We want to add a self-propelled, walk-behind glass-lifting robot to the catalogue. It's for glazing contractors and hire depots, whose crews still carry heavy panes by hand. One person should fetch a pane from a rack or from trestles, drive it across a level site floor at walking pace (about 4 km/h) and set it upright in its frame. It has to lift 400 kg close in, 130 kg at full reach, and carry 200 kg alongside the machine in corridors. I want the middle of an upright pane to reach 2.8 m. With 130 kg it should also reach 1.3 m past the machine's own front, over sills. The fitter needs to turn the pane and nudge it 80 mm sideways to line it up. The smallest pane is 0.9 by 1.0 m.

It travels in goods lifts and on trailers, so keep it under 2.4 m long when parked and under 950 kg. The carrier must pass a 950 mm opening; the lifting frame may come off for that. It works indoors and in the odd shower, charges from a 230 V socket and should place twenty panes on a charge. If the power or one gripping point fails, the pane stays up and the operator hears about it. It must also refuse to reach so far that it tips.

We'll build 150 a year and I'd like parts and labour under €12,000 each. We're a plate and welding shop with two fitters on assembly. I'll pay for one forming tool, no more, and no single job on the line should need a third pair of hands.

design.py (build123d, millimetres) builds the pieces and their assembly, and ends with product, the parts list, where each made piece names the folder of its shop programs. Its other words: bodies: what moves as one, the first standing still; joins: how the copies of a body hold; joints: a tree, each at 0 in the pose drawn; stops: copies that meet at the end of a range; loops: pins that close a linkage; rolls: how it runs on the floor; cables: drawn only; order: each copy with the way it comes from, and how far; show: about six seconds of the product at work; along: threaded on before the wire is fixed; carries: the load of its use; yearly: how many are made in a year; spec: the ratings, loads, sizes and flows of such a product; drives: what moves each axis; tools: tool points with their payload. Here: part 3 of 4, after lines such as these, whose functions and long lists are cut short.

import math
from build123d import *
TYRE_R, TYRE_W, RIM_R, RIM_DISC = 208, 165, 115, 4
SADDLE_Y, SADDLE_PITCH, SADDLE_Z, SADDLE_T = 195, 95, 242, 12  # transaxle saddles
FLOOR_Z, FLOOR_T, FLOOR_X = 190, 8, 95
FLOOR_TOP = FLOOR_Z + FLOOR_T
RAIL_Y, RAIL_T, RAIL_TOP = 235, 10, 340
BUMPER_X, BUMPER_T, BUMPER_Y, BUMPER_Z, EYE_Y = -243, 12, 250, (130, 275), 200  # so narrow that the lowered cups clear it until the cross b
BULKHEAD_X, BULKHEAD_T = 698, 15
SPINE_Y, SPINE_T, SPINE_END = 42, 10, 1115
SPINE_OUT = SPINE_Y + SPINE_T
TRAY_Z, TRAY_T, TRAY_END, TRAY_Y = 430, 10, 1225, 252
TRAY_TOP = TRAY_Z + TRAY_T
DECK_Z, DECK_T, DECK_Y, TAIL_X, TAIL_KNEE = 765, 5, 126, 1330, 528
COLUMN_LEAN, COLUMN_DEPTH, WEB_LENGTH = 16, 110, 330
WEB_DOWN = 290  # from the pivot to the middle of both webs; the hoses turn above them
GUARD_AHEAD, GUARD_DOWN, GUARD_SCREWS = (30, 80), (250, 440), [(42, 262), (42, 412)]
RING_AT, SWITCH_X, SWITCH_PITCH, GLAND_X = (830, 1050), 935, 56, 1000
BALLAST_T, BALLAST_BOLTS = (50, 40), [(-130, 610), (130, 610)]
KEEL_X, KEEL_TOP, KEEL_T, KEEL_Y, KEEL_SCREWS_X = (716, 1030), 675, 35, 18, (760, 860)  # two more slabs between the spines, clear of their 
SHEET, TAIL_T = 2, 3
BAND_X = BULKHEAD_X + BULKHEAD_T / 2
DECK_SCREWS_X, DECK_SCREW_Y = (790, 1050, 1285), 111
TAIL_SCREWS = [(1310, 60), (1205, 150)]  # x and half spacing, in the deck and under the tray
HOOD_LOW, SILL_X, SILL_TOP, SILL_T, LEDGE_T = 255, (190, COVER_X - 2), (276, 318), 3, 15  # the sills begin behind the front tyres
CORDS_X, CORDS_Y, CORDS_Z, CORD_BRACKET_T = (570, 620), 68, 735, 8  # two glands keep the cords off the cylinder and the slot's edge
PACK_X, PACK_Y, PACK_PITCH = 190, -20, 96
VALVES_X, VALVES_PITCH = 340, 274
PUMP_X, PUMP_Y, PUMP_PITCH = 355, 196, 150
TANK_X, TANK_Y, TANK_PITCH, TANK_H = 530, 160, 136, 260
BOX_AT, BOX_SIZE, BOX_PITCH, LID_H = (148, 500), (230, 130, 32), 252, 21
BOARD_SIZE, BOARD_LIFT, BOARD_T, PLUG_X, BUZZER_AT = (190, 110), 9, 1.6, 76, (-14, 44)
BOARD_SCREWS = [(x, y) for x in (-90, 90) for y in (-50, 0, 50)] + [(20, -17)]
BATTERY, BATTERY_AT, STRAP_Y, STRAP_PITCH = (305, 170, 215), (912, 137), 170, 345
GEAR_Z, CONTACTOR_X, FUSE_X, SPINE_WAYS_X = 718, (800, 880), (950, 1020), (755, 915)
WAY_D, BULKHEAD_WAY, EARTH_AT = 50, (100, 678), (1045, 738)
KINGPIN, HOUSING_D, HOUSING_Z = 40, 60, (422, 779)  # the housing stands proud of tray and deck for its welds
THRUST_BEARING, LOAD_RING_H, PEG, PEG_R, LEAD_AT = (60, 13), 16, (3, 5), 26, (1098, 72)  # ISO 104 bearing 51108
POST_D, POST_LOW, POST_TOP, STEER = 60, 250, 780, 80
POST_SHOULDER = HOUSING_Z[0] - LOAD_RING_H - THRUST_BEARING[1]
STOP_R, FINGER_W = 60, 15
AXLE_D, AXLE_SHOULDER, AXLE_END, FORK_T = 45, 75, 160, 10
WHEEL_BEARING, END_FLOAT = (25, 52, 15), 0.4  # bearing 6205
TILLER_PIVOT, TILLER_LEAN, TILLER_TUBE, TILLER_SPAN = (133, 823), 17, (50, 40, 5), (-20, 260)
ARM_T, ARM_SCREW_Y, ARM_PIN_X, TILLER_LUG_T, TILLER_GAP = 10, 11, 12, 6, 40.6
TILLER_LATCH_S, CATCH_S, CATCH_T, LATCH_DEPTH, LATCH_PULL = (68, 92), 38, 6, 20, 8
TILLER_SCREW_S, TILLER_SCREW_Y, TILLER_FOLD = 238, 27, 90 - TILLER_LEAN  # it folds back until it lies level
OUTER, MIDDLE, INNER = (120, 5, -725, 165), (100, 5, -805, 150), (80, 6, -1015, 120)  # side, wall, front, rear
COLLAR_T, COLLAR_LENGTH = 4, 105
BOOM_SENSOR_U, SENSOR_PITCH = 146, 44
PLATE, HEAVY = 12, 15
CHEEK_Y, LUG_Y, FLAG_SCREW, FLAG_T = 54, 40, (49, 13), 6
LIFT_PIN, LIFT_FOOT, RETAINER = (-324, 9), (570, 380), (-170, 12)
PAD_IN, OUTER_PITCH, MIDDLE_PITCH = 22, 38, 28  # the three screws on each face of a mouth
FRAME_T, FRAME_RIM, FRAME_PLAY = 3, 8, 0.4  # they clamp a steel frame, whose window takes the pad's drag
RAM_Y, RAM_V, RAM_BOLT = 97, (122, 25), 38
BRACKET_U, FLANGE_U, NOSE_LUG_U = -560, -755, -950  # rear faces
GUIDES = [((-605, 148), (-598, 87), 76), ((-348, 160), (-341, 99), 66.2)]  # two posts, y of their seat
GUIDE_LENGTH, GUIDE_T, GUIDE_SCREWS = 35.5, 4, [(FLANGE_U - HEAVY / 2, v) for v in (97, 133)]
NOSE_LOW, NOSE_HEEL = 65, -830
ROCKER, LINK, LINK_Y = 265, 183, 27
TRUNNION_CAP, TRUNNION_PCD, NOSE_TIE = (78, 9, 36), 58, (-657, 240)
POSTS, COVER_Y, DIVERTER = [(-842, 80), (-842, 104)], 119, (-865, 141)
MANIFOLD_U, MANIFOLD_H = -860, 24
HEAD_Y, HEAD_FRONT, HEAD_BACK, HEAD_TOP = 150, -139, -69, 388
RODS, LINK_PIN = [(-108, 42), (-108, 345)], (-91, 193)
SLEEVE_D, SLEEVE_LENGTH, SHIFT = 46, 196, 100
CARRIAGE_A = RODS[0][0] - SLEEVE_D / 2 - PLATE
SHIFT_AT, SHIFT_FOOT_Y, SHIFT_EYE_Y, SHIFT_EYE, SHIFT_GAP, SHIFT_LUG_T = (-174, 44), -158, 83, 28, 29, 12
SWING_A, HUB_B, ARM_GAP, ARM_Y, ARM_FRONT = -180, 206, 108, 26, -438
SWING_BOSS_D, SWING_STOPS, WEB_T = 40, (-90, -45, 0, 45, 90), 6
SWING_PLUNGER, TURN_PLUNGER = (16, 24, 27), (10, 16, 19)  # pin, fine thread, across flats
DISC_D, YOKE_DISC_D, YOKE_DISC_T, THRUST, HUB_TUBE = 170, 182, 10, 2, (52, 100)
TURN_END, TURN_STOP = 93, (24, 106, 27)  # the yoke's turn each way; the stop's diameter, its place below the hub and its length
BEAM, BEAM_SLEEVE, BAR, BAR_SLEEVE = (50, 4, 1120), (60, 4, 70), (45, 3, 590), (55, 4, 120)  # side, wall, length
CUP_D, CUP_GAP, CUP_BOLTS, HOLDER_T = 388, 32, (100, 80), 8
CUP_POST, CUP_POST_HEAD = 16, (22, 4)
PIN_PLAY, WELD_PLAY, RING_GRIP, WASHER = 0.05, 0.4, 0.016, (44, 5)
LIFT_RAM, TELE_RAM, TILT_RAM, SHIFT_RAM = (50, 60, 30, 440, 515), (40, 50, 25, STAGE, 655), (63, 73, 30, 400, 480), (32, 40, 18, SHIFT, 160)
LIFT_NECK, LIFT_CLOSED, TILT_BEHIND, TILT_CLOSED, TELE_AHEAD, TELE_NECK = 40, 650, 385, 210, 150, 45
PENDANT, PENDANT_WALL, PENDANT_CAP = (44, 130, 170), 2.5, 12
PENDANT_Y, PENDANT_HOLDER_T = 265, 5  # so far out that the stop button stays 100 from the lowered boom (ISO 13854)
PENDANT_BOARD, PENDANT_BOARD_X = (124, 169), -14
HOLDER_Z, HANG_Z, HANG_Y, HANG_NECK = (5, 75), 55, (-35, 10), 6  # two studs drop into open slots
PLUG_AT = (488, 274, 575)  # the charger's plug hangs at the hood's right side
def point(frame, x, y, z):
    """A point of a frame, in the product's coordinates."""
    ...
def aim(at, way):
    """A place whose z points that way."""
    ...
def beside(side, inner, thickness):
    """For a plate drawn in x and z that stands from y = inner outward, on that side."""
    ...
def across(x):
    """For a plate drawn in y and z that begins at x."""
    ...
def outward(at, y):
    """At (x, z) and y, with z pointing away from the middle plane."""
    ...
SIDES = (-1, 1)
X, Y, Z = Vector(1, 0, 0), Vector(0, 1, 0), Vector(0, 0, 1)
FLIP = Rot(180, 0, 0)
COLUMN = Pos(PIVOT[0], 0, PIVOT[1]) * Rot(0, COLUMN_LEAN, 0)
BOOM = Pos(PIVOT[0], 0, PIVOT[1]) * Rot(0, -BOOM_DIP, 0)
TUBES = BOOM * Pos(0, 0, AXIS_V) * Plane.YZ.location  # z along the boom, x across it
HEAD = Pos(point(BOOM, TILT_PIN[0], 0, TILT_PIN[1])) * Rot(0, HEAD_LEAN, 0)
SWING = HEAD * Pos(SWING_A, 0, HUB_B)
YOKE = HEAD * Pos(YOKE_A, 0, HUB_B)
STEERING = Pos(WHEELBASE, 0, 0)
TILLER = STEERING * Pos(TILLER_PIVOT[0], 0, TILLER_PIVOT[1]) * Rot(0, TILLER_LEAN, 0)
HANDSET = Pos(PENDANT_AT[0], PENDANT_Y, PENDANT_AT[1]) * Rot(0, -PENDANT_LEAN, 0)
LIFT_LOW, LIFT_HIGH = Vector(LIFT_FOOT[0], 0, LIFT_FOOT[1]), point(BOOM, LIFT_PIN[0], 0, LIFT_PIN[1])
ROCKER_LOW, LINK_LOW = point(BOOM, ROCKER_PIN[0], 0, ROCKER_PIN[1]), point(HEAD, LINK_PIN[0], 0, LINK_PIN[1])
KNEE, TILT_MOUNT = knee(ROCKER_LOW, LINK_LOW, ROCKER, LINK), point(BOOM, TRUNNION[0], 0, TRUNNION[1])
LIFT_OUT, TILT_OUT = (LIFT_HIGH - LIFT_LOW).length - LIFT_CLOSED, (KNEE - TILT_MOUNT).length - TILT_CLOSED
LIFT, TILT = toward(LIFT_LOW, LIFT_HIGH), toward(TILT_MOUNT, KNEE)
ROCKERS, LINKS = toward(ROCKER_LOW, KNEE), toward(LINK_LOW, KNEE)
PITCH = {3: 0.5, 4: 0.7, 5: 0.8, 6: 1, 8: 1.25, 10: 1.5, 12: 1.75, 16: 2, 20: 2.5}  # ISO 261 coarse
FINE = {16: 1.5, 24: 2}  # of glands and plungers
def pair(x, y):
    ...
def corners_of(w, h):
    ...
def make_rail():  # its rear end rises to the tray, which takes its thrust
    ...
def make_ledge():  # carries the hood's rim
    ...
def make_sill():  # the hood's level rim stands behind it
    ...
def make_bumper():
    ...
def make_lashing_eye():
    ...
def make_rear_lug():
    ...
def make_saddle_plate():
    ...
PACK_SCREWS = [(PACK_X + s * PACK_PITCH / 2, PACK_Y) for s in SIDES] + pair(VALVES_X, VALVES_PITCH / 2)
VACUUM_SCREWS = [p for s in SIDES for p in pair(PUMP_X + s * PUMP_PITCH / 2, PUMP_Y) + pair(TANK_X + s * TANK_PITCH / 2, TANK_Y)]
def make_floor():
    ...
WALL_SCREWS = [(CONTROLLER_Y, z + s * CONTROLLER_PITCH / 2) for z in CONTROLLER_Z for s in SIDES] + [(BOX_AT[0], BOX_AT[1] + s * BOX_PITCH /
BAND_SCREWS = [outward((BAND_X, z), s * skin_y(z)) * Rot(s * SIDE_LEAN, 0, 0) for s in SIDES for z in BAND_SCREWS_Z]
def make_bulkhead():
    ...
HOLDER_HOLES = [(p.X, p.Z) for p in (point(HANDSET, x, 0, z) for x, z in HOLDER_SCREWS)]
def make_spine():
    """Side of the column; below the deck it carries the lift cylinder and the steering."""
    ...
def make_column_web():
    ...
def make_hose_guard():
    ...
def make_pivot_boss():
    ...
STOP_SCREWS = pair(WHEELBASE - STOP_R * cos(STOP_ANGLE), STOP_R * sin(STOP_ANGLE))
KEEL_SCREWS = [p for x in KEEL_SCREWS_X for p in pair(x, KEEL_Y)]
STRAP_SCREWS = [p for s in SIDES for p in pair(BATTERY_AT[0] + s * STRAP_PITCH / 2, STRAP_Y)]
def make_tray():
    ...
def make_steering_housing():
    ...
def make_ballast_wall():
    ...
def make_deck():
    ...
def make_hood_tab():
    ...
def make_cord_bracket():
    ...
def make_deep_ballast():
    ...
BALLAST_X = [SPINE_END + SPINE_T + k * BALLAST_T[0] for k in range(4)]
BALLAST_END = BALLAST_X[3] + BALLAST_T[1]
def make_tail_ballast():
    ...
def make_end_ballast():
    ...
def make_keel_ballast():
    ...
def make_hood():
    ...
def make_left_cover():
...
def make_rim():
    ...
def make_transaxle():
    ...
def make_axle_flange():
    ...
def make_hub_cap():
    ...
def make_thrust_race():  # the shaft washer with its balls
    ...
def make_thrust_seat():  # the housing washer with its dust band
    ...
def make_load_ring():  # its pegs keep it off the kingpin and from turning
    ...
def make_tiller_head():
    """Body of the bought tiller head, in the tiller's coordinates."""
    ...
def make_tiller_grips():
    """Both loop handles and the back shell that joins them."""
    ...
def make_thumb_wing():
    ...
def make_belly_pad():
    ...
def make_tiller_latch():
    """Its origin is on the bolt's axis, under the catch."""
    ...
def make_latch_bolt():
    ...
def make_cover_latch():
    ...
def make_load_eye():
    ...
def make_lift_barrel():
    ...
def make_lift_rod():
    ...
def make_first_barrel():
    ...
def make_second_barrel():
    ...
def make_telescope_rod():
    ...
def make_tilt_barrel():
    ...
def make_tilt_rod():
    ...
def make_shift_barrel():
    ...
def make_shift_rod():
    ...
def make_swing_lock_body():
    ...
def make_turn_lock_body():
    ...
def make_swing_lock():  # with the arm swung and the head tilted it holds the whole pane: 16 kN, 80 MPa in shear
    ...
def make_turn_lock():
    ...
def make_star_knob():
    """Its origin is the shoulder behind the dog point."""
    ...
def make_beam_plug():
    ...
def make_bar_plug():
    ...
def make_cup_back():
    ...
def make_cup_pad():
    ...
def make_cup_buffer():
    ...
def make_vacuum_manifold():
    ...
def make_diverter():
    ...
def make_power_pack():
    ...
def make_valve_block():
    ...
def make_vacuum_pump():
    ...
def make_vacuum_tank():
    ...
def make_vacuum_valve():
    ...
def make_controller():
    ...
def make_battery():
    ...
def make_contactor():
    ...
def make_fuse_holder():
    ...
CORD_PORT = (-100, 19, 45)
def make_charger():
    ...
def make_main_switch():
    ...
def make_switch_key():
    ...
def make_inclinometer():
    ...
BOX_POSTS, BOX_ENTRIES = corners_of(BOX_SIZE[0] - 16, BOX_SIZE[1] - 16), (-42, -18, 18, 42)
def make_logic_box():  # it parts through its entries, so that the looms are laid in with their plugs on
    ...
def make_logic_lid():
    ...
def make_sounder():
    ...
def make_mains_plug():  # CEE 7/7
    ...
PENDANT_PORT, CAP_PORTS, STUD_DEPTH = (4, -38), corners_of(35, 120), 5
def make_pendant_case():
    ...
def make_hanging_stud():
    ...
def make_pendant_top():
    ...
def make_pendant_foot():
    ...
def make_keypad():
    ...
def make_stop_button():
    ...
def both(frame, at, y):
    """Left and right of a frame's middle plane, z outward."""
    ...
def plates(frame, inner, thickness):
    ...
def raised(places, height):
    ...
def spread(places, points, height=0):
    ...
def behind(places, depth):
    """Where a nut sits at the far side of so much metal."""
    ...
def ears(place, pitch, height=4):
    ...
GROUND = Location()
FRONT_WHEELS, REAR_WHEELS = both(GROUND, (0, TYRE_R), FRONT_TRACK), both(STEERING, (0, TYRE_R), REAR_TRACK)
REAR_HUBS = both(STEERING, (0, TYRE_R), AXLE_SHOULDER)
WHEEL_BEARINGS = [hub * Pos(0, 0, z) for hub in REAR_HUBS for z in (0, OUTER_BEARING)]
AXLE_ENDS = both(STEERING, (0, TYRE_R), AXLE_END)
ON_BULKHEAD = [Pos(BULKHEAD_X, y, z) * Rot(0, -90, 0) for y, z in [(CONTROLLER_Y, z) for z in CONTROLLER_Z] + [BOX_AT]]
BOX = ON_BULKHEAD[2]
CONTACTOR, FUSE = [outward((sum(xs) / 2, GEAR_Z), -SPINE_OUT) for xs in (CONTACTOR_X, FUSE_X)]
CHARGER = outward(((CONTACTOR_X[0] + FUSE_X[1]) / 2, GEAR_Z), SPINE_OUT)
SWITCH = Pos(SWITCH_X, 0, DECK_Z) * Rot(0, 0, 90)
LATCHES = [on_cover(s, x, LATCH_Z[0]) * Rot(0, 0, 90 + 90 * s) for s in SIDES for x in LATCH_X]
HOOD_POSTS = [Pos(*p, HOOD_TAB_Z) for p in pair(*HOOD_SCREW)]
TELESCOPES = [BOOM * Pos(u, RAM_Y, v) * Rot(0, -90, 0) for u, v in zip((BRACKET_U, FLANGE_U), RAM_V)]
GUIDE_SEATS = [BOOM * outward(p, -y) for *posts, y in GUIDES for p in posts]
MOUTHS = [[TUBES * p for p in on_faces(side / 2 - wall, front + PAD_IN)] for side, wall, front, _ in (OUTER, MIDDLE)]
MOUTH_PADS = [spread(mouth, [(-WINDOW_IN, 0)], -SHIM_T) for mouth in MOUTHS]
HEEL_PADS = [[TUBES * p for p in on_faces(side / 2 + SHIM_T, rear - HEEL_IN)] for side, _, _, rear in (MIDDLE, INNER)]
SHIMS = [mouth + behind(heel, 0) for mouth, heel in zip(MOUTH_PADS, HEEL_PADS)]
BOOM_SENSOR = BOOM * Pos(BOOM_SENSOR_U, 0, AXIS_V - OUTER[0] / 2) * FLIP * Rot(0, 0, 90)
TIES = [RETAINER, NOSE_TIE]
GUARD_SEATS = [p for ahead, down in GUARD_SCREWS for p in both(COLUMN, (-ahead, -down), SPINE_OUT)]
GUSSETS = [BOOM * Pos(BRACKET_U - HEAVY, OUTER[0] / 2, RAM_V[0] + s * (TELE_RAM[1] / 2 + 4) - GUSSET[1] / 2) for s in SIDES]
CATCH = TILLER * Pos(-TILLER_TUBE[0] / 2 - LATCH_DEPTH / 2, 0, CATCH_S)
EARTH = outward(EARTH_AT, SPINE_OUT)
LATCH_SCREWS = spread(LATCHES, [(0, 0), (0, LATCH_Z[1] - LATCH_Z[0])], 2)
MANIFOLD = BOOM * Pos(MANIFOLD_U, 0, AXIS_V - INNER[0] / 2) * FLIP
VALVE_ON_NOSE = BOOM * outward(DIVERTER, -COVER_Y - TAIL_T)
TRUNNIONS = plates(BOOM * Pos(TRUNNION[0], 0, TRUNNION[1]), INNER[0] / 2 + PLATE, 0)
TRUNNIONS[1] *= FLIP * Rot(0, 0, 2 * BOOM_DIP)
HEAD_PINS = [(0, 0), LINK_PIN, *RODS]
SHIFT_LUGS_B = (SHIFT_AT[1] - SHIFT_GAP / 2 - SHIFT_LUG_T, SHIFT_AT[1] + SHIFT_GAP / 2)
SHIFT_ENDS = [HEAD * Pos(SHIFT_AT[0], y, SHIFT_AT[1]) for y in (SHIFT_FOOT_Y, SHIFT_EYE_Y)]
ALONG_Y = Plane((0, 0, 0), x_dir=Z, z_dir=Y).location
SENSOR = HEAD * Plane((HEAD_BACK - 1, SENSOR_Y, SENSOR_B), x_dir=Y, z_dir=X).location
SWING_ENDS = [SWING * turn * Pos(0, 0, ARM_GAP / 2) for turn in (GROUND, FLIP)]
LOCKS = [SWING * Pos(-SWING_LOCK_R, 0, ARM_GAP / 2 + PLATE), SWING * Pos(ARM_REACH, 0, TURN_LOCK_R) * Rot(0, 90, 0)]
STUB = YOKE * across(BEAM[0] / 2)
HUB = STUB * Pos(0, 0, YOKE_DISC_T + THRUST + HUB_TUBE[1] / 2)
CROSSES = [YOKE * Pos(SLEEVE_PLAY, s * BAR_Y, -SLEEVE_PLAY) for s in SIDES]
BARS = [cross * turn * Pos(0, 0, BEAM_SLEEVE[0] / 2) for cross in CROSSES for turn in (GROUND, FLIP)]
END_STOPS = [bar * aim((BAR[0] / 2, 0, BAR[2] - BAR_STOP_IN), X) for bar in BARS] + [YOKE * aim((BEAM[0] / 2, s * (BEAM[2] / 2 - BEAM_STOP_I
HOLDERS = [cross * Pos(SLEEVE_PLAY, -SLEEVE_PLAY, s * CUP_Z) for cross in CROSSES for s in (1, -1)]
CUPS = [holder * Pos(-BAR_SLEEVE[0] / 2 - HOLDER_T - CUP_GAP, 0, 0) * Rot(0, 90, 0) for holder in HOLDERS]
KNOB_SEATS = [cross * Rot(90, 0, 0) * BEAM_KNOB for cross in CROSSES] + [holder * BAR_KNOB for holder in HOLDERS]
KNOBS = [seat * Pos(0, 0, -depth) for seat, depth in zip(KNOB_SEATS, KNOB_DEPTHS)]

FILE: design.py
PIN_ENDS = [*both(GROUND, LIFT_FOOT, SPINE_OUT), *both(BOOM, LIFT_PIN, SPINE_OUT), BOOM * outward((0, 0), CHEEK_Y + PLATE), *both(ROCKERS, (0, 0), CHEEK_Y + PLATE), *both(ROCKERS, (0, ROCKER), CHEEK_Y + PLATE),
            *[p for at in HEAD_PINS for p in both(HEAD, at, HEAD_Y + HEAVY)], *raised(SWING_ENDS, PLATE), STUB * Pos(0, 0, STUB_LENGTH)]

# Screws and bushes by kind; each goes in along its own z
SET = {
    "Pin screw": raised(PIN_ENDS, WASHER[1]) + raised(AXLE_ENDS, 4),
    "Saddle bolt": [Pos(k * SADDLE_PITCH / 2, s * SADDLE_Y, SADDLE_Z - 12) * FLIP for s in SIDES for k in SIDES],
    "Wheel nut": spread(FRONT_WHEELS, STUDS),
    "Wheel bolt": spread(REAR_WHEELS, STUDS),
    "Steering stop": [Pos(*p, TRAY_Z) * FLIP for p in STOP_SCREWS],
    "Ballast bolt": [aim((BALLAST_END, y, z), X) for y, z in BALLAST_BOLTS],
    "Keel screw": [Pos(*p, TRAY_Z) * FLIP for p in KEEL_SCREWS],
    "Guard screw": GUARD_SEATS,
    "Guard nut": behind(GUARD_SEATS, SPINE_T + 0.1 + SHEET),
    "Big nut": [aim((SPINE_END, y, z), -X) for y, z in BALLAST_BOLTS] + raised(TELESCOPES, TELE_AHEAD + TELE_NECK + HEAVY),
    "Pack screw": [Pos(*p, FLOOR_TOP + 4) for p in PACK_SCREWS],
    "Unit screw": [Pos(*p, FLOOR_TOP + 4) for p in VACUUM_SCREWS] + [aim((BULKHEAD_X - 4, y, z), -X) for y, z in WALL_SCREWS]
    + [outward((x, GEAR_Z), -SPINE_OUT - 4) for x in CONTACTOR_X + FUSE_X] + [outward((x, GEAR_Z), SPINE_OUT + 4) for x in (CONTACTOR_X[0], FUSE_X[1])] + [Pos(*p, TRAY_TOP + SHEET) for p in STRAP_SCREWS],
    "Board screw": spread([BOX], BOARD_SCREWS, BOARD_LIFT + BOARD_T),
    "Lid screw": spread([BOX], BOX_POSTS, BOX_SIZE[2] + LID_H),
    "Cover screw": [Pos(x, s * DECK_SCREW_Y, DECK_Z + SHEET) for s in SIDES for x in DECK_SCREWS_X] + [Pos(*p, DECK_Z) for p in pair(*TAIL_SCREWS[0])] + [Pos(*p, TRAY_Z - TAIL_T) * FLIP for p in pair(*TAIL_SCREWS[1])]
    + ears(SWITCH, SWITCH_PITCH) + ears(SENSOR, SENSOR_PITCH, 3),
    "Band screw": BAND_SCREWS + [outward(p, SPINE_OUT + PENDANT_HOLDER_T) for p in HOLDER_HOLES]
    + [BOOM * outward(p, -COVER_Y - TAIL_T) for p in POSTS] + [BOOM * outward(p, -GUIDES[0][2]) for p in GUIDE_SCREWS] + [EARTH * Pos(0, 0, 2)],
    "Grip screw": both(TILLER, (0, TILLER_SCREW_S), TILLER_SCREW_Y),
    "Latch screw": LATCH_SCREWS,
    "Latch nut": behind(LATCH_SCREWS, 2 + SHEET),
    "Sheet nut": behind([Pos(*p, DECK_Z) for p in pair(*TAIL_SCREWS[0])], DECK_T + TAIL_T) + behind(ears(VALVE_ON_NOSE, 44, 0), TAIL_T),
    "Weld nut": behind(both(GROUND, RING_AT, SPINE_OUT), SPINE_T),
    "Grommet": [aim((BULKHEAD_X, s * BULKHEAD_WAY[0], BULKHEAD_WAY[1]), -X) for s in SIDES]
    + behind(both(GROUND, (SPINE_WAYS_X[0], GEAR_Z), SPINE_OUT) + [outward((SPINE_WAYS_X[1], GEAR_Z), -SPINE_OUT)], SPINE_T),
    "Hanging stud": [HANDSET * aim((-PENDANT[0] / 2, y, HANG_Z), -X) for y in HANG_Y],
    "Pendant screw": spread([HANDSET * Pos(0, 0, PENDANT[2]), HANDSET * FLIP], CAP_PORTS, PENDANT_CAP - 3),
    "Spring pin": [STEERING * Pos(s * ARM_PIN_X, 0, POST_TOP - ARM_T) for s in SIDES],
    "Hood screw": raised(HOOD_POSTS, 14),
    "Flange screw": [STEERING * Pos(*p, POST_TOP + ARM_T) for p in pair(0, ARM_SCREW_Y)],
    "Tiller latch screw": [TILLER * aim((-TILLER_TUBE[0] / 2 - LATCH_DEPTH, 0, s), -X) for s in TILLER_LATCH_S],
    "Tiller bolt": [TILLER * outward((0, 0), -TILLER_GAP / 2 - TILLER_LUG_T)],
    "Clevis bolt": raised(SHIFT_ENDS, SHIFT_GAP / 2 + SHIFT_LUG_T),
    "Retainer bolt": [BOOM * outward(p, -SPINE_OUT) for p in TIES],
    "Nut": [TILLER * outward((0, 0), TILLER_GAP / 2 + TILLER_LUG_T), *raised([end * FLIP for end in SHIFT_ENDS], SHIFT_GAP / 2 + SHIFT_LUG_T), *[BOOM * outward(p, SPINE_OUT) for p in TIES]],
    "Collar screw": [TUBES * p for p in pad_screws(OUTER[0] / 2 + COLLAR_T, OUTER[2], OUTER_PITCH)],
    "Pad screw": [TUBES * p for p in pad_screws(MIDDLE[0] / 2, MIDDLE[2], MIDDLE_PITCH)],
    "Heel screw": [TUBES * p for p in cap_screws(OUTER[0] / 2 + SHEET)] + ears(BOOM_SENSOR, SENSOR_PITCH, 3),
    "Ram screw": [ram * Pos(s * RAM_BOLT, 0, -14) * FLIP for ram in TELESCOPES for s in SIDES],
    "Guide screw": raised(GUIDE_SEATS, GUIDE_LENGTH + GUIDE_T),
    "Flag screw": [BOOM * outward(FLAG_SCREW, -CHEEK_Y - PLATE - FLAG_T)],
    "Trunnion screw": spread(TRUNNIONS, TRUNNION_SCREWS, TRUNNION_CAP[1]),
    "Manifold screw": spread([MANIFOLD], pair(0, 20), MANIFOLD_H),
    "Diverter screw": ears(VALVE_ON_NOSE, 44, 22),
    "End stop": END_STOPS,
    "Stop nut": behind(END_STOPS[:4], BAR[1]) + behind(END_STOPS[4:], BEAM[1]),
    "Cup post": spread(CUPS, corners_of(*CUP_BOLTS[::-1]), CUP_GAP + HOLDER_T),
    "Cup bolt": spread(CUPS, corners_of(*CUP_BOLTS[::-1]), CUP_GAP + HOLDER_T + CUP_POST_HEAD[1]),
    "Bar plug": raised(BARS, BAR[2]),
    "Kingpin bush": [STEERING * Pos(0, 0, HOUSING_Z[0] + 0.5) * FLIP, STEERING * Pos(0, 0, HOUSING_Z[1])],
    "Star knob": KNOBS,
    "End washer": PIN_ENDS,
    "Large bush": both(BOOM, (0, 0), CHEEK_Y - 0.5) + [HUB * turn * Pos(0, 0, HUB_TUBE[1] / 2) for turn in (GROUND, FLIP)],
    "Head bush": [p for at, y in zip(HEAD_PINS, [HEAD_Y - 0.5] * 2 + [SLEEVE_LENGTH / 2] * 2) for p in both(HEAD, at, y)],
    "Short bush": both(ROCKERS, (0, 0), SPINE_OUT) + both(ROCKERS, (0, ROCKER), LINK_Y + PLATE),
    "Swing bush": raised(SWING_ENDS, -1 - END_FLOAT / 2),
    "Trunnion bush": raised(TRUNNIONS, TRUNNION_CAP[1] - 2),
    "Outer pad": MOUTH_PADS[0],
    "Middle pad": MOUTH_PADS[1],
    "Middle heel pad": HEEL_PADS[0],
    "Inner heel pad": HEEL_PADS[1],
}


def placed(piece, places):
    return [place * piece for place in places]


if __name__ == "__main__":
    assembly = Compound(children=[
        # Chassis
        Pos(0, 0, FLOOR_Z) * make_floor(),  # Floor-1
        *placed(make_rail(), plates(GROUND, RAIL_Y, RAIL_T)),  # Rail
        *placed(make_ledge(), plates(GROUND, RAIL_Y + RAIL_T, LEDGE_T)),  # Ledge
        *placed(make_sill(), plates(GROUND, RAIL_Y + RAIL_T + LEDGE_T, SILL_T)),  # Sill
        across(BUMPER_X - BUMPER_T) * make_bumper(),  # Bumper-1
        *placed(make_lashing_eye(), plates(Pos(BUMPER_X - BUMPER_T, 0, 222), EYE_Y, RAIL_T)),  # Lashing eye
        *placed(make_rear_lug(), plates(Pos(BULKHEAD_X + BULKHEAD_T, 0, FLOOR_Z), RAIL_Y - 6, RAIL_T)),  # Rear lug
        *placed(make_saddle_plate(), [Rot(0, 0, turn) * Pos(0, SADDLE_Y, SADDLE_Z) for turn in (180, 0)]),  # Saddle plate
        across(BULKHEAD_X) * make_bulkhead(),  # Bulkhead-1
        *placed(make_spine(), plates(GROUND, SPINE_Y, SPINE_T)),  # Spine
        *placed(make_column_web(), [COLUMN * Pos(0, 0, -WEB_DOWN) * across(x) for x in (2 - GUARD_AHEAD[0], COLUMN_DEPTH / 2 - 14)]),  # Column web
        COLUMN * make_hose_guard(),  # Hose guard-1
        BOOM * Rot(90, 0, 0) * make_pivot_boss(),  # Pivot boss-1
        Pos(0, 0, TRAY_Z) * make_tray(),  # Tray-1
        STEERING * Pos(0, 0, sum(HOUSING_Z) / 2) * make_steering_housing(),  # Steering housing-1
        across(SPINE_END) * make_ballast_wall(),  # Ballast wall-1
        Pos(0, 0, DECK_Z - DECK_T) * make_deck(),  # Deck-1
        *placed(make_hood_tab(), raised(HOOD_POSTS, -6)),  # Hood tab
        Pos(0, CORDS_Y, CORDS_Z - CORD_BRACKET_T) * make_cord_bracket(),  # Cord bracket-1
        *placed(make_battery_stop(), [Pos(*p, TRAY_TOP) for p in pair(BATTERY_AT[0], BATTERY_AT[1] + BATTERY[1] / 2 + 8.2)]),  # Battery stop
        *placed(make_deep_ballast(), [across(x) for x in BALLAST_X[:2]]),  # Deep ballast
        across(BALLAST_X[2]) * make_tail_ballast(),  # Tail ballast-1
        across(BALLAST_X[3]) * make_end_ballast(),  # End ballast-1
        *placed(make_keel_ballast(), plates(GROUND, KEEL_Y - KEEL_T / 2, KEEL_T)),  # Keel ballast
        *placed(make_load_eye(), [outward(RING_AT, s * SPINE_OUT) * Rot(0, 0, 90 + 90 * s) for s in SIDES]),  # Load eye
        *placed(hex_nut(12), SET["Weld nut"]),  # Weld nut
        # Covers
        GROUND * make_hood(),  # Hood-1
        *placed(ring(22, 6.2, 8), HOOD_POSTS),  # Hood buffer
        *placed(ring(18, 6.2, 3), raised(HOOD_POSTS, 11)),  # Hood washer
        *placed(make_band(), [Pos(BAND_X, 0, 0) * Rot(0, 0, turn) for turn in (180, 0)]),  # Band
        GROUND * make_left_cover(),  # Left cover-1
        GROUND * make_right_cover(),  # Right cover-1
        GROUND * make_tail(),  # Tail-1
        *placed(make_cover_latch(), LATCHES),  # Cover latch
        # Drive and wheels
        Pos(0, 0, TYRE_R) * make_transaxle(),  # Transaxle-1
        *placed(make_axle_flange(), raised(FRONT_WHEELS, -RIM_DISC)),  # Axle flange
        *placed(make_rim(), FRONT_WHEELS + REAR_WHEELS),  # Rim
        *placed(make_tyre(), FRONT_WHEELS + REAR_WHEELS),  # Tyre
        # Steering
        STEERING * Pos(0, 0, POST_LOW) * make_steering_shaft(),  # Steering shaft-1
        STEERING * beside(-1, -FINGER_W / 2, FINGER_W) * make_stop_finger(),  # Stop finger-1
        *placed(make_fork_plate(), plates(STEERING * Pos(0, 0, TYRE_R), POST_D / 2, FORK_T)),  # Fork plate
        STEERING * Pos(0, 0, TYRE_R) * Rot(90, 0, 0) * make_rear_axle(),  # Rear axle-1
        STEERING * Pos(0, 0, POST_SHOULDER) * make_thrust_race(),  # Thrust race-1
        STEERING * Pos(0, 0, POST_SHOULDER) * make_thrust_seat(),  # Thrust seat-1
        STEERING * Pos(0, 0, HOUSING_Z[0] - LOAD_RING_H) * make_load_ring(),  # Load ring-1
        *placed(make_rear_hub(), REAR_HUBS),  # Rear hub
        *placed(ring(33.6, WHEEL_BEARING[0], WHEEL_BEARING[2]), WHEEL_BEARINGS),  # Bearing inner
        *placed(ring(WHEEL_BEARING[1], 33.8, WHEEL_BEARING[2]), WHEEL_BEARINGS),  # Bearing outer
        *placed(make_axle_washer(), AXLE_ENDS),  # Axle washer
        *placed(make_hub_cap(), raised(REAR_HUBS, HUB_LENGTH)),  # Hub cap
        STEERING * Pos(0, 0, POST_TOP) * make_tiller_arm(),  # Tiller arm-1
        *placed(make_tiller_lug(), plates(STEERING, TILLER_GAP / 2, TILLER_LUG_T)),  # Tiller lug
        CATCH * make_tiller_catch(),  # Tiller catch-1
        STEERING * Pos(TILLER_PIVOT[0] + 28, 0, POST_TOP + ARM_T) * make_tiller_rest(),  # Tiller rest-1
        *placed(ring(6.06, 3.6, 2 * ARM_T), SET["Spring pin"]),  # Spring pin
        TILLER * make_tiller_tube(),  # Tiller tube-1
        CATCH * make_tiller_latch(),  # Tiller latch-1
        CATCH * make_latch_bolt(),  # Latch bolt-1
        TILLER * make_tiller_head(),  # Tiller head-1
        TILLER * make_tiller_grips(),  # Tiller grips-1
        *placed(make_thumb_wing(), [TILLER * Pos(-14, s * 57.5, 442) * Rot(90, 0, 0) for s in SIDES]),  # Thumb wing
        TILLER * make_belly_pad(),  # Belly pad-1
        # Power, oil, vacuum and control
        Pos(PACK_X, PACK_Y, FLOOR_TOP) * make_power_pack(),  # Power pack-1
        Pos(VALVES_X, 0, FLOOR_TOP) * Rot(0, 0, 90) * make_valve_block(),  # Valve block-1
        *placed(make_vacuum_pump(), [Pos(*p, FLOOR_TOP) for p in pair(PUMP_X, PUMP_Y)]),  # Vacuum pump
        *placed(make_vacuum_tank(), [Pos(*p, FLOOR_TOP) for p in pair(TANK_X, TANK_Y)]),  # Vacuum tank
        *placed(make_vacuum_valve(), [Pos(*p, FLOOR_TOP + TANK_H) for p in pair(TANK_X, TANK_Y)]),  # Vacuum valve

        ON_BULKHEAD[0] * make_controller(),  # Traction controller-1
        ON_BULKHEAD[1] * make_controller(),  # Pump controller-1
        BOX * make_logic_box(),  # Logic box-1
        BOX * Pos(0, 0, BOARD_LIFT) * make_logic_board(),  # Logic board-1
        BOX * Pos(0, 0, BOX_SIZE[2]) * make_logic_lid(),  # Logic lid-1
        BOX * Pos(*BUZZER_AT, BOX_SIZE[2] + LID_H) * make_sounder(),  # Sounder-1
        *placed(make_battery(), [Pos(BATTERY_AT[0], 0, TRAY_TOP) * Rot(0, 0, turn) * Pos(0, BATTERY_AT[1], 0) for turn in (180, 0)]),  # Battery
        *placed(make_battery_strap(), [Pos(*p, TRAY_TOP) for p in pair(BATTERY_AT[0], STRAP_Y)]),  # Battery strap
        CONTACTOR * make_contactor(),  # Contactor-1
        FUSE * make_fuse_holder(),  # Fuse holder-1
        CHARGER * make_charger(),  # Charger-1
        EARTH * ring(12, 6.4, 2),  # Earth lug-1
        Pos(*PLUG_AT) * make_mains_plug(),  # Mains plug-1
        *placed(make_grommet(), SET["Grommet"]),  # Grommet
        SWITCH * make_main_switch(),  # Main switch-1
        SWITCH * Pos(0, 0, 14) * Rot(0, 0, -60) * make_switch_key(),  # Switch key-1
        *placed(make_gland(), [Pos(GLAND_X, 0, DECK_Z), HANDSET * Pos(*PENDANT_PORT, -PENDANT_CAP) * FLIP, CHARGER * aim(CORD_PORT, -X), *[Pos(x, CORDS_Y, CORDS_Z) for x in CORDS_X], Pos(*LEAD_AT, TRAY_TOP)]),  # Gland
        HANDSET * make_pendant_holder(),  # Pendant holder-1
        HANDSET * make_pendant_case(),  # Pendant case-1
        HANDSET * Pos(0, 0, PENDANT[2] / 2) * across(PENDANT_BOARD_X) * make_pendant_board(),  # Pendant board-1
        HANDSET * Pos(0, 0, PENDANT[2]) * make_pendant_top(),  # Pendant top-1
        HANDSET * make_pendant_foot(),  # Pendant foot-1
        HANDSET * Pos(0, 0, PENDANT[2] / 2) * across(PENDANT[0] / 2) * make_keypad(),  # Keypad-1
        HANDSET * Pos(*PENDANT_PORT, PENDANT[2] + PENDANT_CAP) * make_stop_button(),  # Stop button-1
        *placed(make_hanging_stud(), SET["Hanging stud"]),  # Hanging stud
        # Boom
        TUBES * make_outer_tube(),  # Outer tube-1
        *placed(make_collar(), [TUBES, TUBES * Rot(0, 0, 180)]),  # Collar
        BOOM * make_doubler(),  # Doubler-1
        TUBES * make_heel_cap(),  # Heel cap-1
        *placed(make_boom_cheek(), plates(BOOM, CHEEK_Y, PLATE)),  # Boom cheek
        *placed(make_lift_lug(), plates(BOOM, LUG_Y, PLATE)),  # Lift lug
        *placed(make_hose_retainer(), [BOOM * outward(p, LUG_Y) * FLIP for p in TIES]),  # Hose retainer
        BOOM * across(BRACKET_U - HEAVY) * make_ram_bracket(),  # Ram bracket-1
        *placed(make_ram_gusset(), GUSSETS),  # Ram gusset
        BOOM * Pos(0, -FLAG_T / 2, 0) * Rot(-90, 0, 0) * make_pivot_pin(),  # Pivot pin-1
        BOOM * beside(-1, CHEEK_Y + PLATE, FLAG_T) * make_pin_flag(),  # Pin flag-1
        *placed(make_lift_pin(), [Pos(p) * Rot(90, 0, 0) for p in (LIFT_LOW, LIFT_HIGH)]),  # Lift pin
        LIFT * make_lift_barrel(),  # Lift barrel-1
        LIFT * Pos(0, 0, LIFT_CLOSED + LIFT_OUT) * make_lift_rod(),  # Lift rod-1
        TUBES * make_middle_tube(),  # Middle tube-1
        BOOM * across(FLANGE_U - HEAVY) * make_middle_flange(),  # Middle flange-1
        BOOM * beside(-1, GUIDES[0][2] - 6, 6) * make_guide_arm(),  # Guide arm-1
        *placed(make_guide_post(), GUIDE_SEATS),  # Guide post
        *placed(make_guide_plate(), raised(GUIDE_SEATS[::2], GUIDE_LENGTH)),  # Guide plate
        *placed(make_outer_frame(), raised(MOUTHS[0], -FRAME_T)),  # Outer frame
        *placed(make_middle_frame(), raised(MOUTHS[1], -FRAME_T)),  # Middle frame
        *placed(make_wide_shim(), SHIMS[0]),  # Wide shim
        *placed(make_narrow_shim(), SHIMS[1]),  # Narrow shim
        *placed(make_outer_pad(), MOUTH_PADS[0]),  # Outer pad
        *placed(make_middle_pad(), MOUTH_PADS[1]),  # Middle pad
        *placed(make_middle_heel_pad(), behind(HEEL_PADS[0], 0)),  # Middle heel pad
        *placed(make_inner_heel_pad(), behind(HEEL_PADS[1], 0)),  # Inner heel pad
        TELESCOPES[0] * make_first_barrel(),  # First barrel-1
        TELESCOPES[1] * make_second_barrel(),  # Second barrel-1
        TELESCOPES[0] * Pos(0, 0, TELE_AHEAD + TELE_NECK) * make_telescope_rod(),  # First rod-1
        TELESCOPES[1] * Pos(0, 0, TELE_AHEAD + TELE_NECK) * make_telescope_rod(),  # Second rod-1
        TUBES * make_inner_tube(),  # Inner tube-1
        *placed(make_nose_plate(), plates(BOOM, INNER[0] / 2, PLATE)),  # Nose plate
        BOOM * across(NOSE_LUG_U - HEAVY) * make_nose_lug(),  # Nose lug-1
        BOOM * Pos(NOSE_LUG_U, 0, NOSE_LOW - PLATE) * make_belly_plate(),  # Belly plate-1
        *placed(make_cover_post(), [BOOM * outward(p, POST_LENGTH - COVER_Y) for p in POSTS]),  # Cover post
        BOOM * make_nose_cover(),  # Nose cover-1
        VALVE_ON_NOSE * make_diverter(),  # Diverter-1
        MANIFOLD * make_vacuum_manifold(),  # Vacuum manifold-1
        # Tilt linkage
        *placed(make_trunnion_cap(), TRUNNIONS),  # Trunnion cap
        TILT * make_tilt_barrel(),  # Tilt barrel-1
        TILT * Pos(0, 0, TILT_CLOSED + TILT_OUT) * make_tilt_rod(),  # Tilt rod-1
        *placed(make_rocker(), plates(ROCKERS, CHEEK_Y, PLATE)),  # Rocker
        *placed(make_rocker_pin(), [Pos(p) * Rot(90, 0, 0) for p in (ROCKER_LOW, KNEE)]),  # Rocker pin
        *placed(make_link(), plates(LINKS, LINK_Y, PLATE)),  # Link
        *placed(make_cross_tube(), [HEAD * Pos(a, 0, b) * Rot(90, 0, 0) for a, b in HEAD_PINS[:2]]),  # Cross tube
        # Head, slide and swing arm
        *placed(make_head_cheek(), plates(HEAD, HEAD_Y, HEAVY)),  # Head cheek
        HEAD * make_head_bridge(),  # Head bridge-1
        HEAD * across(HEAD_BACK - 3 - PLATE) * make_head_tie(),  # Head tie-1
        *placed(make_cheek_lug(), [HEAD * Pos(SHIFT_AT[0], SHIFT_FOOT_Y, b) for b in SHIFT_LUGS_B]),  # Cheek lug
        *placed(make_head_pin(), [HEAD * Pos(a, 0, b) * Rot(90, 0, 0) for a, b in HEAD_PINS]),  # Head pin
        *placed(make_inclinometer(), [SENSOR, BOOM_SENSOR]),  # Inclinometer
        SHIFT_ENDS[0] * ALONG_Y * make_shift_barrel(),  # Shift barrel-1
        SHIFT_ENDS[1] * ALONG_Y * make_shift_rod(),  # Shift rod-1
        HEAD * across(CARRIAGE_A) * make_carriage_plate(),  # Carriage plate-1
        *placed(make_slide_sleeve(), [HEAD * Pos(a, 0, b) * Rot(90, 0, 0) for a, b in RODS]),  # Slide sleeve
        *placed(make_carriage_lug(), [HEAD * Pos(SHIFT_AT[0], SHIFT_EYE_Y, b) for b in SHIFT_LUGS_B]),  # Carriage lug
        SWING * Pos(0, 0, ARM_GAP / 2 - 1.5 - PLATE) * make_swing_sector(),  # Swing sector-1
        SWING * Pos(0, 0, 1.5 - ARM_GAP / 2) * make_swing_lug(),  # Swing lug-1
        SWING * make_swing_boss(),  # Swing boss-1
        SWING * beside(-1, -PLATE / 2, PLATE) * make_swing_web(),  # Swing web-1
        SWING * make_swing_pin(),  # Swing pin-1
        *placed(ring(42, 25.2, 1), SET["Swing bush"]),  # Swing washer
        SWING_ENDS[0] * make_upper_arm_bar(),  # Upper arm bar-1
        SWING_ENDS[1] * make_lower_arm_bar(),  # Lower arm bar-1
        *placed(make_arm_web(), plates(SWING, ARM_Y, WEB_T)),  # Arm web
        SWING * across(ARM_REACH - PLATE) * make_arm_disc(),  # Arm disc-1
        SWING * across(ARM_REACH - PLATE - YOKE_DISC_T) * Pos(0, -TURN_STOP[1], 0) * make_turn_stop(),  # Turn stop-1
        HUB * make_hub_tube(),  # Hub tube-1
        *placed(ring(50, 35.2, THRUST), SET["Large bush"][2:]),  # Hub washer
        LOCKS[0] * make_swing_lock_body(),  # Swing lock body-1
        LOCKS[0] * make_swing_lock(),  # Swing lock-1
        LOCKS[1] * make_turn_lock_body(),  # Turn lock body-1
        LOCKS[1] * make_turn_lock(),  # Turn lock-1
        # Yoke
        STUB * make_yoke_disc(),  # Yoke disc-1
        STUB * make_yoke_stub(),  # Yoke stub-1
        YOKE * Rot(90, 0, 0) * make_main_beam(),  # Main beam-1
        *placed(make_beam_plug(), both(YOKE, (0, 0), BEAM[2] / 2)),  # Beam plug
        *placed(make_beam_sleeve(), [cross * Rot(90, 0, 0) for cross in CROSSES]),  # Beam sleeve
        *placed(make_cross_bar(), BARS),  # Cross bar
        *placed(make_bar_plug(), SET["Bar plug"]),  # Bar plug
        *placed(make_holder_sleeve(), HOLDERS),  # Holder sleeve
        *placed(make_holder_plate(), [holder * across(-BAR_SLEEVE[0] / 2 - HOLDER_T) for holder in HOLDERS]),  # Holder plate
        *placed(make_knob_boss(), KNOB_SEATS),  # Knob boss
        *placed(make_star_knob(), KNOBS),  # Star knob
        *placed(make_cup_back(), CUPS),  # Cup back
        *placed(make_cup_pad(), CUPS),  # Cup pad
        *placed(make_cup_buffer(), CUPS),  # Cup buffer
        *placed(make_cup_post(), SET["Cup post"]),  # Cup post
        *placed(cap_screw(8, 55), SET["Cup bolt"]),  # Cup bolt
        # Bushes, washers, screws and nuts
        *placed(bush(KINGPIN, 30), SET["Kingpin bush"]),  # Kingpin bush
        *placed(bush(35, 30), SET["Large bush"]),  # Large bush
        *placed(bush(30, 30), SET["Head bush"]),  # Head bush
        *placed(bush(30, PLATE), SET["Short bush"]),  # Short bush
        *placed(bush(25, 25), SET["Swing bush"]),  # Swing bush
        *placed(bush(25, 15), SET["Trunnion bush"]),  # Trunnion bush
        *placed(make_end_washer(), PIN_ENDS),  # End washer
        *placed(button_screw(10, 20), SET["Pin screw"]),  # Pin screw
        *placed(hex_bolt(12, 25), SET["Saddle bolt"]),  # Saddle bolt
        *placed(hex_nut(12), SET["Wheel nut"]),  # Wheel nut
        *placed(hex_bolt(12, 20), SET["Wheel bolt"]),  # Wheel bolt
        *placed(cap_screw(10, 10), SET["Steering stop"]),  # Steering stop
        *placed(hex_bolt(16, 220), SET["Ballast bolt"]),  # Ballast bolt
        *placed(hex_bolt(12, 30), SET["Keel screw"]),  # Keel screw
        *placed(button_screw(6, 16), SET["Guard screw"]),  # Guard screw
        *placed(clinch_nut(6), SET["Guard nut"]),  # Guard nut
        *placed(lock_nut(16), SET["Big nut"]),  # Big nut
        *placed(cap_screw(8, 12), SET["Pack screw"]),  # Pack screw
        *placed(cap_screw(6, 12), SET["Unit screw"]),  # Unit screw
        *placed(cap_screw(3, 8), SET["Board screw"]),  # Board screw
        *placed(button_screw(4, 30), SET["Lid screw"]),  # Lid screw
        *placed(button_screw(5, 10), SET["Cover screw"]),  # Cover screw
        *placed(button_screw(6, 12), SET["Band screw"]),  # Band screw
        *placed(button_screw(4, 8), SET["Latch screw"]),  # Latch screw
        *placed(clinch_nut(4), SET["Latch nut"]),  # Latch nut
        *placed(clinch_nut(5), SET["Sheet nut"]),  # Sheet nut
        *placed(button_screw(5, 12), SET["Grip screw"]),  # Grip screw
        *placed(cap_screw(3, 16), SET["Pendant screw"]),  # Pendant screw
        *placed(button_screw(6, 20), SET["Hood screw"]),  # Hood screw
        *placed(cap_screw(8, 25), SET["Flange screw"]),  # Flange screw
        *placed(button_screw(5, 25), SET["Tiller latch screw"]),  # Tiller latch screw
        *placed(hex_bolt(10, 65), SET["Tiller bolt"]),  # Tiller bolt
        *placed(hex_bolt(10, 70), SET["Clevis bolt"]),  # Clevis bolt
        *placed(hex_bolt(10, 120), SET["Retainer bolt"]),  # Retainer bolt
        *placed(lock_nut(10), SET["Nut"]),  # Nut
        *placed(button_screw(6, 12), SET["Collar screw"]),  # Collar screw
        *placed(button_screw(5, 8), SET["Pad screw"]),  # Pad screw
        *placed(button_screw(5, 8), SET["Heel screw"]),  # Heel screw
        *placed(cap_screw(10, 30), SET["Ram screw"]),  # Ram screw
        *placed(button_screw(6, 45), SET["Guide screw"]),  # Guide screw
        *placed(button_screw(8, 16), SET["Flag screw"]),  # Flag screw
        *placed(hex_bolt(8, 20), SET["Trunnion screw"]),  # Trunnion screw
        *placed(cap_screw(6, 30), SET["Manifold screw"]),  # Manifold screw
        *placed(button_screw(5, 30), SET["Diverter screw"]),  # Diverter screw
        *placed(cap_screw(6, 12), SET["End stop"]),  # End stop
        *placed(lock_nut(6), SET["Stop nut"]),  # Stop nut
    ])

# ======== The product
BLUE, GREEN, ZINC, BLACK = "#1668b4 paint", "#a9e238 plastic", "zinc steel", "black plastic"
S355, S235, DC01, C45, PIN_STEEL, ACETAL = "structural steel S355", "mild steel S235", "steel DC01", "steel C45", "alloy steel 42CrMo4", "acetal (POM)"


def made(material, finish, *names):
    return {name: {"folder": name.lower().replace(" ", "_"), "material": material, "finish": finish} for name in names}


def bought(what, finish=None, material=None, grams=None, *threads):
    entry = {"bought": what, "finish": finish, "material": material, "grams": grams, "threads": list(threads)}
    return {key: value for key, value in entry.items() if value}


def thread(male, d, start, end, pitch=None):
    return {"male": male, "d": d, "pitch": pitch or PITCH[d], "from": list(start), "to": list(end)}


def tapped(d, places, top, depth):
    return [thread(False, d, (*p, top), (*p, top - depth)) for p in places]


def ram_name(job, sizes):
    return f"hydraulic cylinder {sizes[0]}/{sizes[2]} x {sizes[3]}, double acting, 250 bar, with holding valve ({job})"


TRANSAXLE = "transaxle with DC motor 24 V 1000 W, 32:1 gears, differential and 10 Nm spring brake, for 1300 kg"
WHEEL, TILLER_UNIT, CUP = "wheel 16x6.50-8, foam filled", "tiller head 24 V with throttle and belly switch", f"vacuum cup {CUP_D} with G1/4 coupling"
SWITCH_UNIT, BOX_UNIT, CASE_UNIT = "battery isolator switch 24 V 250 A", "enclosure 230 x 130 x 53 with split cable entries", "hand-held profile enclosure 130 x 44 IP65"
LATCH_UNIT, THRUST_UNIT = "spring bolt latch 10", "thrust ball bearing 51108, greased, with dust band"
SWING_UNIT, TURN_UNIT = "spring index plunger M24x2, hardened pin 16, short knob", "spring index plunger M16x1.5, pin 10, long grip"
ROD_STUD = thread(True, 16, (0, 0, 0), (0, 0, 36))
SWING_THREAD, TURN_THREAD = [thread(True, d, (0, 0, 0), (0, 0, -PLATE), FINE[d]) for _, d, _ in (SWING_PLUNGER, TURN_PLUNGER)]
PIECES = {
    **made(S355, BLUE, "Floor", "Rail", "Ledge", "Sill", "Bumper", "Lashing eye", "Saddle plate", "Bulkhead", "Spine", "Column web", "Pivot boss", "Tray", "Steering housing", "Ballast wall", "Deck", "Hood tab", "Battery stop",
           "Steering shaft", "Stop finger", "Fork plate", "Rear axle", "Tiller arm", "Tiller lug", "Tiller catch", "Tiller rest", "Tiller tube", "Outer tube", "Collar", "Doubler", "Boom cheek", "Lift lug", "Ram bracket", "Ram gusset",
           "Middle tube", "Middle flange", "Guide arm", "Inner tube", "Nose plate", "Nose lug", "Belly plate", "Cover post", "Trunnion cap", "Rocker", "Link", "Cross tube", "Head cheek", "Head tie", "Cheek lug",
           "Rear lug", "Cord bracket"),
    **made(S235, BLUE, "Head bridge", "Pendant holder"),
    **made(S235, "dark grey paint", "Deep ballast", "Tail ballast", "End ballast", "Keel ballast"),
    **made(DC01, BLUE, "Band", "Left cover", "Right cover", "Tail", "Heel cap", "Nose cover"),
    **made(DC01, ZINC, "Battery strap"),
    **made(DC01, "black paint", "Hose guard"),
    **made("stainless steel 304", "stainless steel", "Wide shim", "Narrow shim"),
    **made(S355, ZINC, "Rear hub", "Axle washer", "End washer", "Hose retainer", "Pin flag", "Guide post", "Guide plate", "Carriage plate", "Slide sleeve", "Carriage lug", "Swing sector", "Swing lug", "Swing web", "Swing boss",
           "Upper arm bar", "Lower arm bar", "Arm web", "Arm disc", "Turn stop", "Hub tube", "Yoke disc", "Main beam", "Beam sleeve", "Cross bar", "Holder sleeve", "Holder plate", "Knob boss",
           "Yoke stub", "Cup post", "Outer frame", "Middle frame"),
    **made(PIN_STEEL, ZINC, "Pivot pin"),
    **made(PIN_STEEL, "chrome", "Lift pin", "Rocker pin", "Head pin", "Swing pin"),
    **made(ACETAL, "white plastic", "Outer pad", "Middle pad", "Middle heel pad", "Inner heel pad"),
    **made("ASA", GREEN, "Hood"),
    **made("FR4", "green", "Logic board", "Pendant board"),
    "Transaxle": bought(TRANSAXLE, "aluminium", "aluminium", 27000),
    "Axle flange": bought(TRANSAXLE, ZINC, "steel", 2200, *[thread(True, 12, (*p, 0), (*p, 18)) for p in STUDS]),
    "Rim": bought(WHEEL, "#c8cacd paint", "steel", 2800),
    "Tyre": bought(WHEEL, "black rubber", "rubber", 12000),
    "Thrust race": bought(THRUST_UNIT, "steel", "steel", 75),
    "Thrust seat": bought(THRUST_UNIT, "steel", "steel", 50),
    "Bearing inner": bought("BEARING 6205"),
    "Bearing outer": bought("BEARING 6205"),
    "Load ring": bought("ring load cell 60 x 42 x 16 with two pegs, 10 kN, 0.5 to 4.5 V, potted, IP67", "stainless steel", "stainless steel", 160),
    "Hub cap": bought("soft push-in hub cap 52", "#1668b4 plastic", "TPE", 20),
    "Tiller head": bought(TILLER_UNIT, "#5d6169 plastic", "PA6", 1100),
    "Tiller grips": bought(TILLER_UNIT, BLACK, "PA6", 500),
    "Thumb wing": bought(TILLER_UNIT, "#22a345 plastic", "PA6", 30),
    "Belly pad": bought(TILLER_UNIT, "#d42a3c plastic", "PA6", 70),
    "Tiller latch": bought(LATCH_UNIT, ZINC, "steel", 130),
    "Latch bolt": bought(LATCH_UNIT, ZINC, "steel", 13),
    "Spring pin": bought("slotted spring pin ISO 8752 6 x 20", "blackened steel", "spring steel", 3),
    "Cover latch": bought("toggle latch 55", ZINC, "steel", 35),
    "Load eye": bought("swivel load ring M12, 1 t", "#c0281e paint", "steel", 260, thread(True, 12, (0, 0, 0), (0, 0, -22))),
    "Weld nut": bought("weld nut M12", "steel", "steel", 15, thread(False, 12, (0, 0, 0), (0, 0, HEXAGONS[12][2]))),
    "Hood buffer": bought("rubber spacer 22 x 6 x 8", "black rubber", "rubber", 4),
    "Hood washer": bought("rubber washer 18 x 6 x 3", "black rubber", "rubber", 1),
    "Power pack": bought("hydraulic power pack 24 V 1600 W, 3.2 l/min, relief 230 bar, with tank", "dark grey paint", "steel", 17000),
    "Valve block": bought("hydraulic manifold with five 4/3 solenoid valves 24 V 20 W, port reliefs and throttles", "aluminium", "aluminium", 9500),
    "Vacuum pump": bought("diaphragm vacuum pump 24 V 40 W, 80 kPa under air, with filter and check valve", BLACK, "aluminium", 1500),
    "Vacuum tank": bought("vacuum reservoir 2 l", "aluminium", "aluminium", 1100, *tapped(12, [(0, 0)], TANK_H, 12)),
    "Vacuum valve": bought("vacuum release valve 24 V 5 W with vacuum transducer and vacuum switch", "brass", "brass", 450, thread(True, 12, (0, 0, 0), (0, 0, -10))),
    "Traction controller": bought("traction motor controller 24 V 180 A with brake output", BLACK, "aluminium", 900),
    "Pump controller": bought("pump motor controller 24 V 150 A", BLACK, "aluminium", 900),
    "Logic box": bought(BOX_UNIT, "light grey plastic", "PC", 290, *tapped(3, BOARD_SCREWS, BOARD_LIFT, 7), *tapped(4, BOX_POSTS, BOX_SIZE[2], 12)),
    "Logic lid": bought("enclosure lid 230 x 130, M22 port", "light grey plastic", "PC", 190, thread(False, 22, (*BUZZER_AT, LID_H), (*BUZZER_AT, LID_H - 8), 1)),
    "Sounder": bought("panel buzzer 22 mm, 6 to 30 V, 0.5 W, 95 dB, IP65", BLACK, "PA6", 20, thread(True, 22, (0, 0, 0), (0, 0, -8), 1)),
    "Battery": bought("sealed lead-acid battery 12 V 95 Ah", "dark grey plastic", "PP", 29000),
    "Contactor": bought("main contactor 24 V 150 A, coil 8 W", BLACK, "PA6", 450),
    "Fuse holder": bought("three-way fuse holder with 150 A, 25 A and 10 A fuses", BLACK, "PA6", 120),
    "Charger": bought("battery charger 230 V to 24 V 16 A, IP65, with mains fuse, thermal cut-out and drive interlock", "aluminium", "aluminium", 1900,
                      thread(False, 16, CORD_PORT, (CORD_PORT[0] + 10, *CORD_PORT[1:]), 1.5)),
    "Mains plug": bought("earthed mains plug CEE 7/7, moulded on the charger's cord", BLACK, "PVC", 45),
    "Earth lug": bought("ring terminal M6 with toothed washer, for the earth wire", "brass", "brass", 1.4),
    "Grommet": bought("rubber grommet 50", "black rubber", "rubber EPDM", 10),
    "Main switch": bought(SWITCH_UNIT, BLACK, "PA6", 180),
    "Switch key": bought(SWITCH_UNIT, "#d42a1e plastic", "PA6", 15),
    "Gland": bought("GLAND M16", BLACK),
    "Pendant case": bought(CASE_UNIT, "aluminium", "aluminium", 400, *[thread(False, 4, (-PENDANT[0] / 2, y, HANG_Z), (STUD_DEPTH - PENDANT[0] / 2, y, HANG_Z)) for y in HANG_Y],
                           *tapped(3, CAP_PORTS, PENDANT[2], 12), *tapped(3, CAP_PORTS, 0, -12)),
    "Hanging stud": bought("hanging stud M4, neck 6, head 12", "stainless steel", "stainless steel", 4, thread(True, 4, (0, 0, 0), (0, 0, -STUD_DEPTH))),
    "Pendant top": bought("end cap for profile enclosure 130 x 44, M22 port", "dark grey plastic", "ABS", 45, thread(False, 22, (*PENDANT_PORT, 0), (*PENDANT_PORT, PENDANT_CAP), 1)),
    "Pendant foot": bought("end cap for profile enclosure 130 x 44, M16 port", "dark grey plastic", "ABS", 45, thread(False, 16, (*PENDANT_PORT, 0), (*PENDANT_PORT, -PENDANT_CAP), 1.5)),
    "Keypad": bought("self-adhesive membrane keypad, 21 keys and 12 lamps, 14-way flat tail", "white plastic", "PET", 20),
    "Stop button": bought("emergency stop button 22 mm, two break contacts, 24 V 6 A", "#d42a1e plastic", "PA6", 45, thread(True, 22, (0, 0, 0), (0, 0, -12), 1)),
    "Inclinometer": bought("inclinometer 24 V, 0.5 to 4.5 V", BLACK, "PA6", 70),
    "Diverter": bought("hydraulic hose junction block G1/4", "aluminium", "aluminium", 220),
    "Vacuum manifold": bought("two-circuit vacuum manifold with four quick couplings", "aluminium", "aluminium", 320),
    "Lift barrel": bought(ram_name("lift", LIFT_RAM), BLUE, "steel", 6200),
    "Lift rod": bought(ram_name("lift", LIFT_RAM), "chrome", "steel", 4600),
    "First barrel": bought(ram_name("first stage", TELE_RAM), BLUE, "steel", 5600),
    "First rod": bought(ram_name("first stage", TELE_RAM), "chrome", "steel", 2900, ROD_STUD),
    "Second barrel": bought(ram_name("second stage", TELE_RAM), BLUE, "steel", 5600),
    "Second rod": bought(ram_name("second stage", TELE_RAM), "chrome", "steel", 2900, ROD_STUD),
    "Tilt barrel": bought(ram_name("tilt", TILT_RAM), BLUE, "steel", 7600),
    "Tilt rod": bought(ram_name("tilt", TILT_RAM), "chrome", "steel", 4200),
    "Shift barrel": bought(ram_name("side shift", SHIFT_RAM), BLUE, "steel", 900),
    "Shift rod": bought(ram_name("side shift", SHIFT_RAM), "chrome", "steel", 550),
    "Swing lock body": bought(SWING_UNIT, ZINC, "steel", 130, SWING_THREAD),
    "Swing lock": bought(SWING_UNIT, ZINC, "steel", 120),
    "Turn lock body": bought(TURN_UNIT, ZINC, "steel", 45, TURN_THREAD),
    "Turn lock": bought(TURN_UNIT, BLACK, "steel", 70),
    "Beam plug": bought("ribbed tube plug 50 x 50", BLACK, "LDPE", 15),
    "Bar plug": bought("ribbed tube plug 45 x 45", BLACK, "LDPE", 10),
    "Star knob": bought("star knob screw 60, M10x28 with dog point", BLACK, "PA6", 60, thread(True, 10, (0, 0, 0), (0, 0, 28))),
    "Cup back": bought(CUP, "aluminium", "aluminium", 2660, *tapped(8, [(0, 0), *corners_of(*CUP_BOLTS[::-1])], 0, 12)),
    "Cup pad": bought(CUP, "#2c2c30 rubber", "rubber", 1570),
    "Cup buffer": bought("rubber buffer 48 x 32 with M8 stud", "black rubber", "rubber", 70, thread(True, 8, (0, 0, 0), (0, 0, -10))),
    **{name: bought(f"wrapped bronze bush {size}, PTFE lined", "bronze", "bronze") for name, size in
       {"Kingpin bush": "40 x 44 x 30", "Large bush": "35 x 39 x 30", "Head bush": "30 x 34 x 30", "Short bush": "30 x 34 x 12", "Swing bush": "25 x 28 x 25", "Trunnion bush": "25 x 28 x 15"}.items()},
    "Swing washer": bought("bronze thrust washer 25 x 42 x 1", "bronze", "bronze"),
    "Hub washer": bought("bronze thrust washer 35 x 50 x 2", "bronze", "bronze"),
    # Screws in tapped metal go in with medium thread-locker
    **{name: bought(size, ZINC) for name, size in {
        "Pin screw": "ISO7380 M10x20", "Saddle bolt": "ISO4017 M12x25", "Wheel nut": "ISO4032 M12", "Wheel bolt": "ISO4017 M12x20", "Steering stop": "ISO4762 M10x10", "Ballast bolt": "ISO4017 M16x220",
        "Big nut": "ISO7040 M16", "Pack screw": "ISO4762 M8x12", "Unit screw": "ISO4762 M6x12", "Board screw": "ISO4762 M3x8", "Lid screw": "ISO7380 M4x30", "Cover screw": "ISO7380 M5x10",
        "Band screw": "ISO7380 M6x12", "Latch screw": "ISO7380 M4x8", "Hood screw": "ISO7380 M6x20", "Flange screw": "ISO4762 M8x25", "Tiller latch screw": "ISO7380 M5x25", "Tiller bolt": "ISO4017 M10x65",
        "Clevis bolt": "ISO4017 M10x70", "Retainer bolt": "ISO4017 M10x120", "Nut": "ISO7040 M10", "Collar screw": "ISO7380 M6x12", "Pad screw": "ISO7380 M5x8", "Heel screw": "ISO7380 M5x8",
        "Ram screw": "ISO4762 M10x30", "Guide screw": "ISO7380 M6x45", "Flag screw": "ISO7380 M8x16", "Trunnion screw": "ISO4017 M8x20", "Manifold screw": "ISO4762 M6x30",
        "Diverter screw": "ISO7380 M5x30", "End stop": "ISO4762 M6x12", "Stop nut": "ISO7040 M6", "Grip screw": "ISO7380 M5x12", "Pendant screw": "ISO4762 M3x16",
        "Cup bolt": "ISO4762 M8x55", "Keel screw": "ISO4017 M12x30", "Guard screw": "ISO7380 M6x16", "Latch nut": "CLINCH M4", "Sheet nut": "CLINCH M5", "Guard nut": "CLINCH M6"}.items()},
}


def c(name, first=1, last=None):
    """Names of copies, first to last."""
    return [f"{name}-{k}" for k in range(first, (last or first) + 1)]


def one(*names):
    return [f"{name}-1" for name in names]


def two(*names):
    return [copy for name in names for copy in c(name, 1, 2)]


def every(*names):
    return [copy for name in names for copy in c(name, 1, len(SET[name]))]


def pin_ends(first, last=None):
    return c("End washer", first, last) + c("Pin screw", first, last)


def xyz(vector):
    return [round(v, 5) for v in vector]


def way(frame, x=0, y=0, z=1):
    return (point(frame, x, y, z) - frame.position).normalized()


ALONG, UP, AHEAD, HEAD_UP = way(BOOM, -1, 0, 0), way(BOOM), way(HEAD, -1, 0, 0), way(HEAD)
BODIES = {
    "chassis": one("Floor"),
    **{f"front {side} wheel": c("Axle flange", k) + c("Rim", k) + c("Tyre", k) + c("Wheel nut", 4 * k - 3, 4 * k) for k, side in ((1, "left"), (2, "right"))},
    "steering": one("Steering shaft", "Stop finger", "Rear axle", "Thrust race", "Tiller arm", "Tiller catch", "Tiller rest", "Tiller bolt", "Nut")
    + two("Fork plate", "Axle washer", "Tiller lug", "Flange screw", "Spring pin") + c("Bearing inner", 1, 4) + c("Pin screw", 21, 22),
    # The thumb wings and the belly pad move within the bought tiller head; here they count to it
    "tiller": one("Tiller tube", "Tiller latch", "Tiller head", "Tiller grips", "Belly pad") + two("Thumb wing", "Tiller latch screw", "Grip screw"),
    "latch bolt": one("Latch bolt"),
    "mains plug": one("Mains plug"),
    "pendant": one("Pendant case", "Pendant board", "Pendant top", "Pendant foot", "Keypad", "Stop button") + c("Gland", 2) + every("Hanging stud", "Pendant screw"),
    **{f"rear {side} wheel": c("Rear hub", k) + c("Hub cap", k) + c("Rim", k + 2) + c("Tyre", k + 2) + c("Bearing outer", 2 * k - 1, 2 * k) + c("Wheel bolt", 4 * k - 3, 4 * k) for k, side in ((1, "left"), (2, "right"))},
    "boom": one("Outer tube", "Doubler", "Heel cap", "Hose retainer", "Ram bracket", "Pivot pin", "Pin flag", "First barrel", "Retainer bolt", "Flag screw") + two("Collar", "Boom cheek", "Lift lug", "Ram gusset", "Ram screw")
    + c("Lift pin", 2) + c("Nut", 4) + c("Guide post", 3, 4) + c("Guide screw", 3, 4) + c("Guide plate", 2) + every("Outer pad", "Collar screw", "Heel screw") + pin_ends(3, 5)
    + c("Outer frame", 1, 4) + c("Wide shim", 1, 4) + c("Inclinometer", 2),
    "lift barrel": one("Lift barrel"),
    "lift rod": one("Lift rod"),
    "middle": one("Middle tube", "Middle flange", "Guide arm", "Guide plate", "First rod", "Second barrel") + two("Guide post", "Guide screw") + every("Middle pad", "Middle heel pad", "Pad screw")
    + c("Ram screw", 3, 4) + c("Big nut", 3) + c("Band screw", 9, 10) + c("Middle frame", 1, 4) + c("Narrow shim", 1, 4) + c("Wide shim", 5, 8),
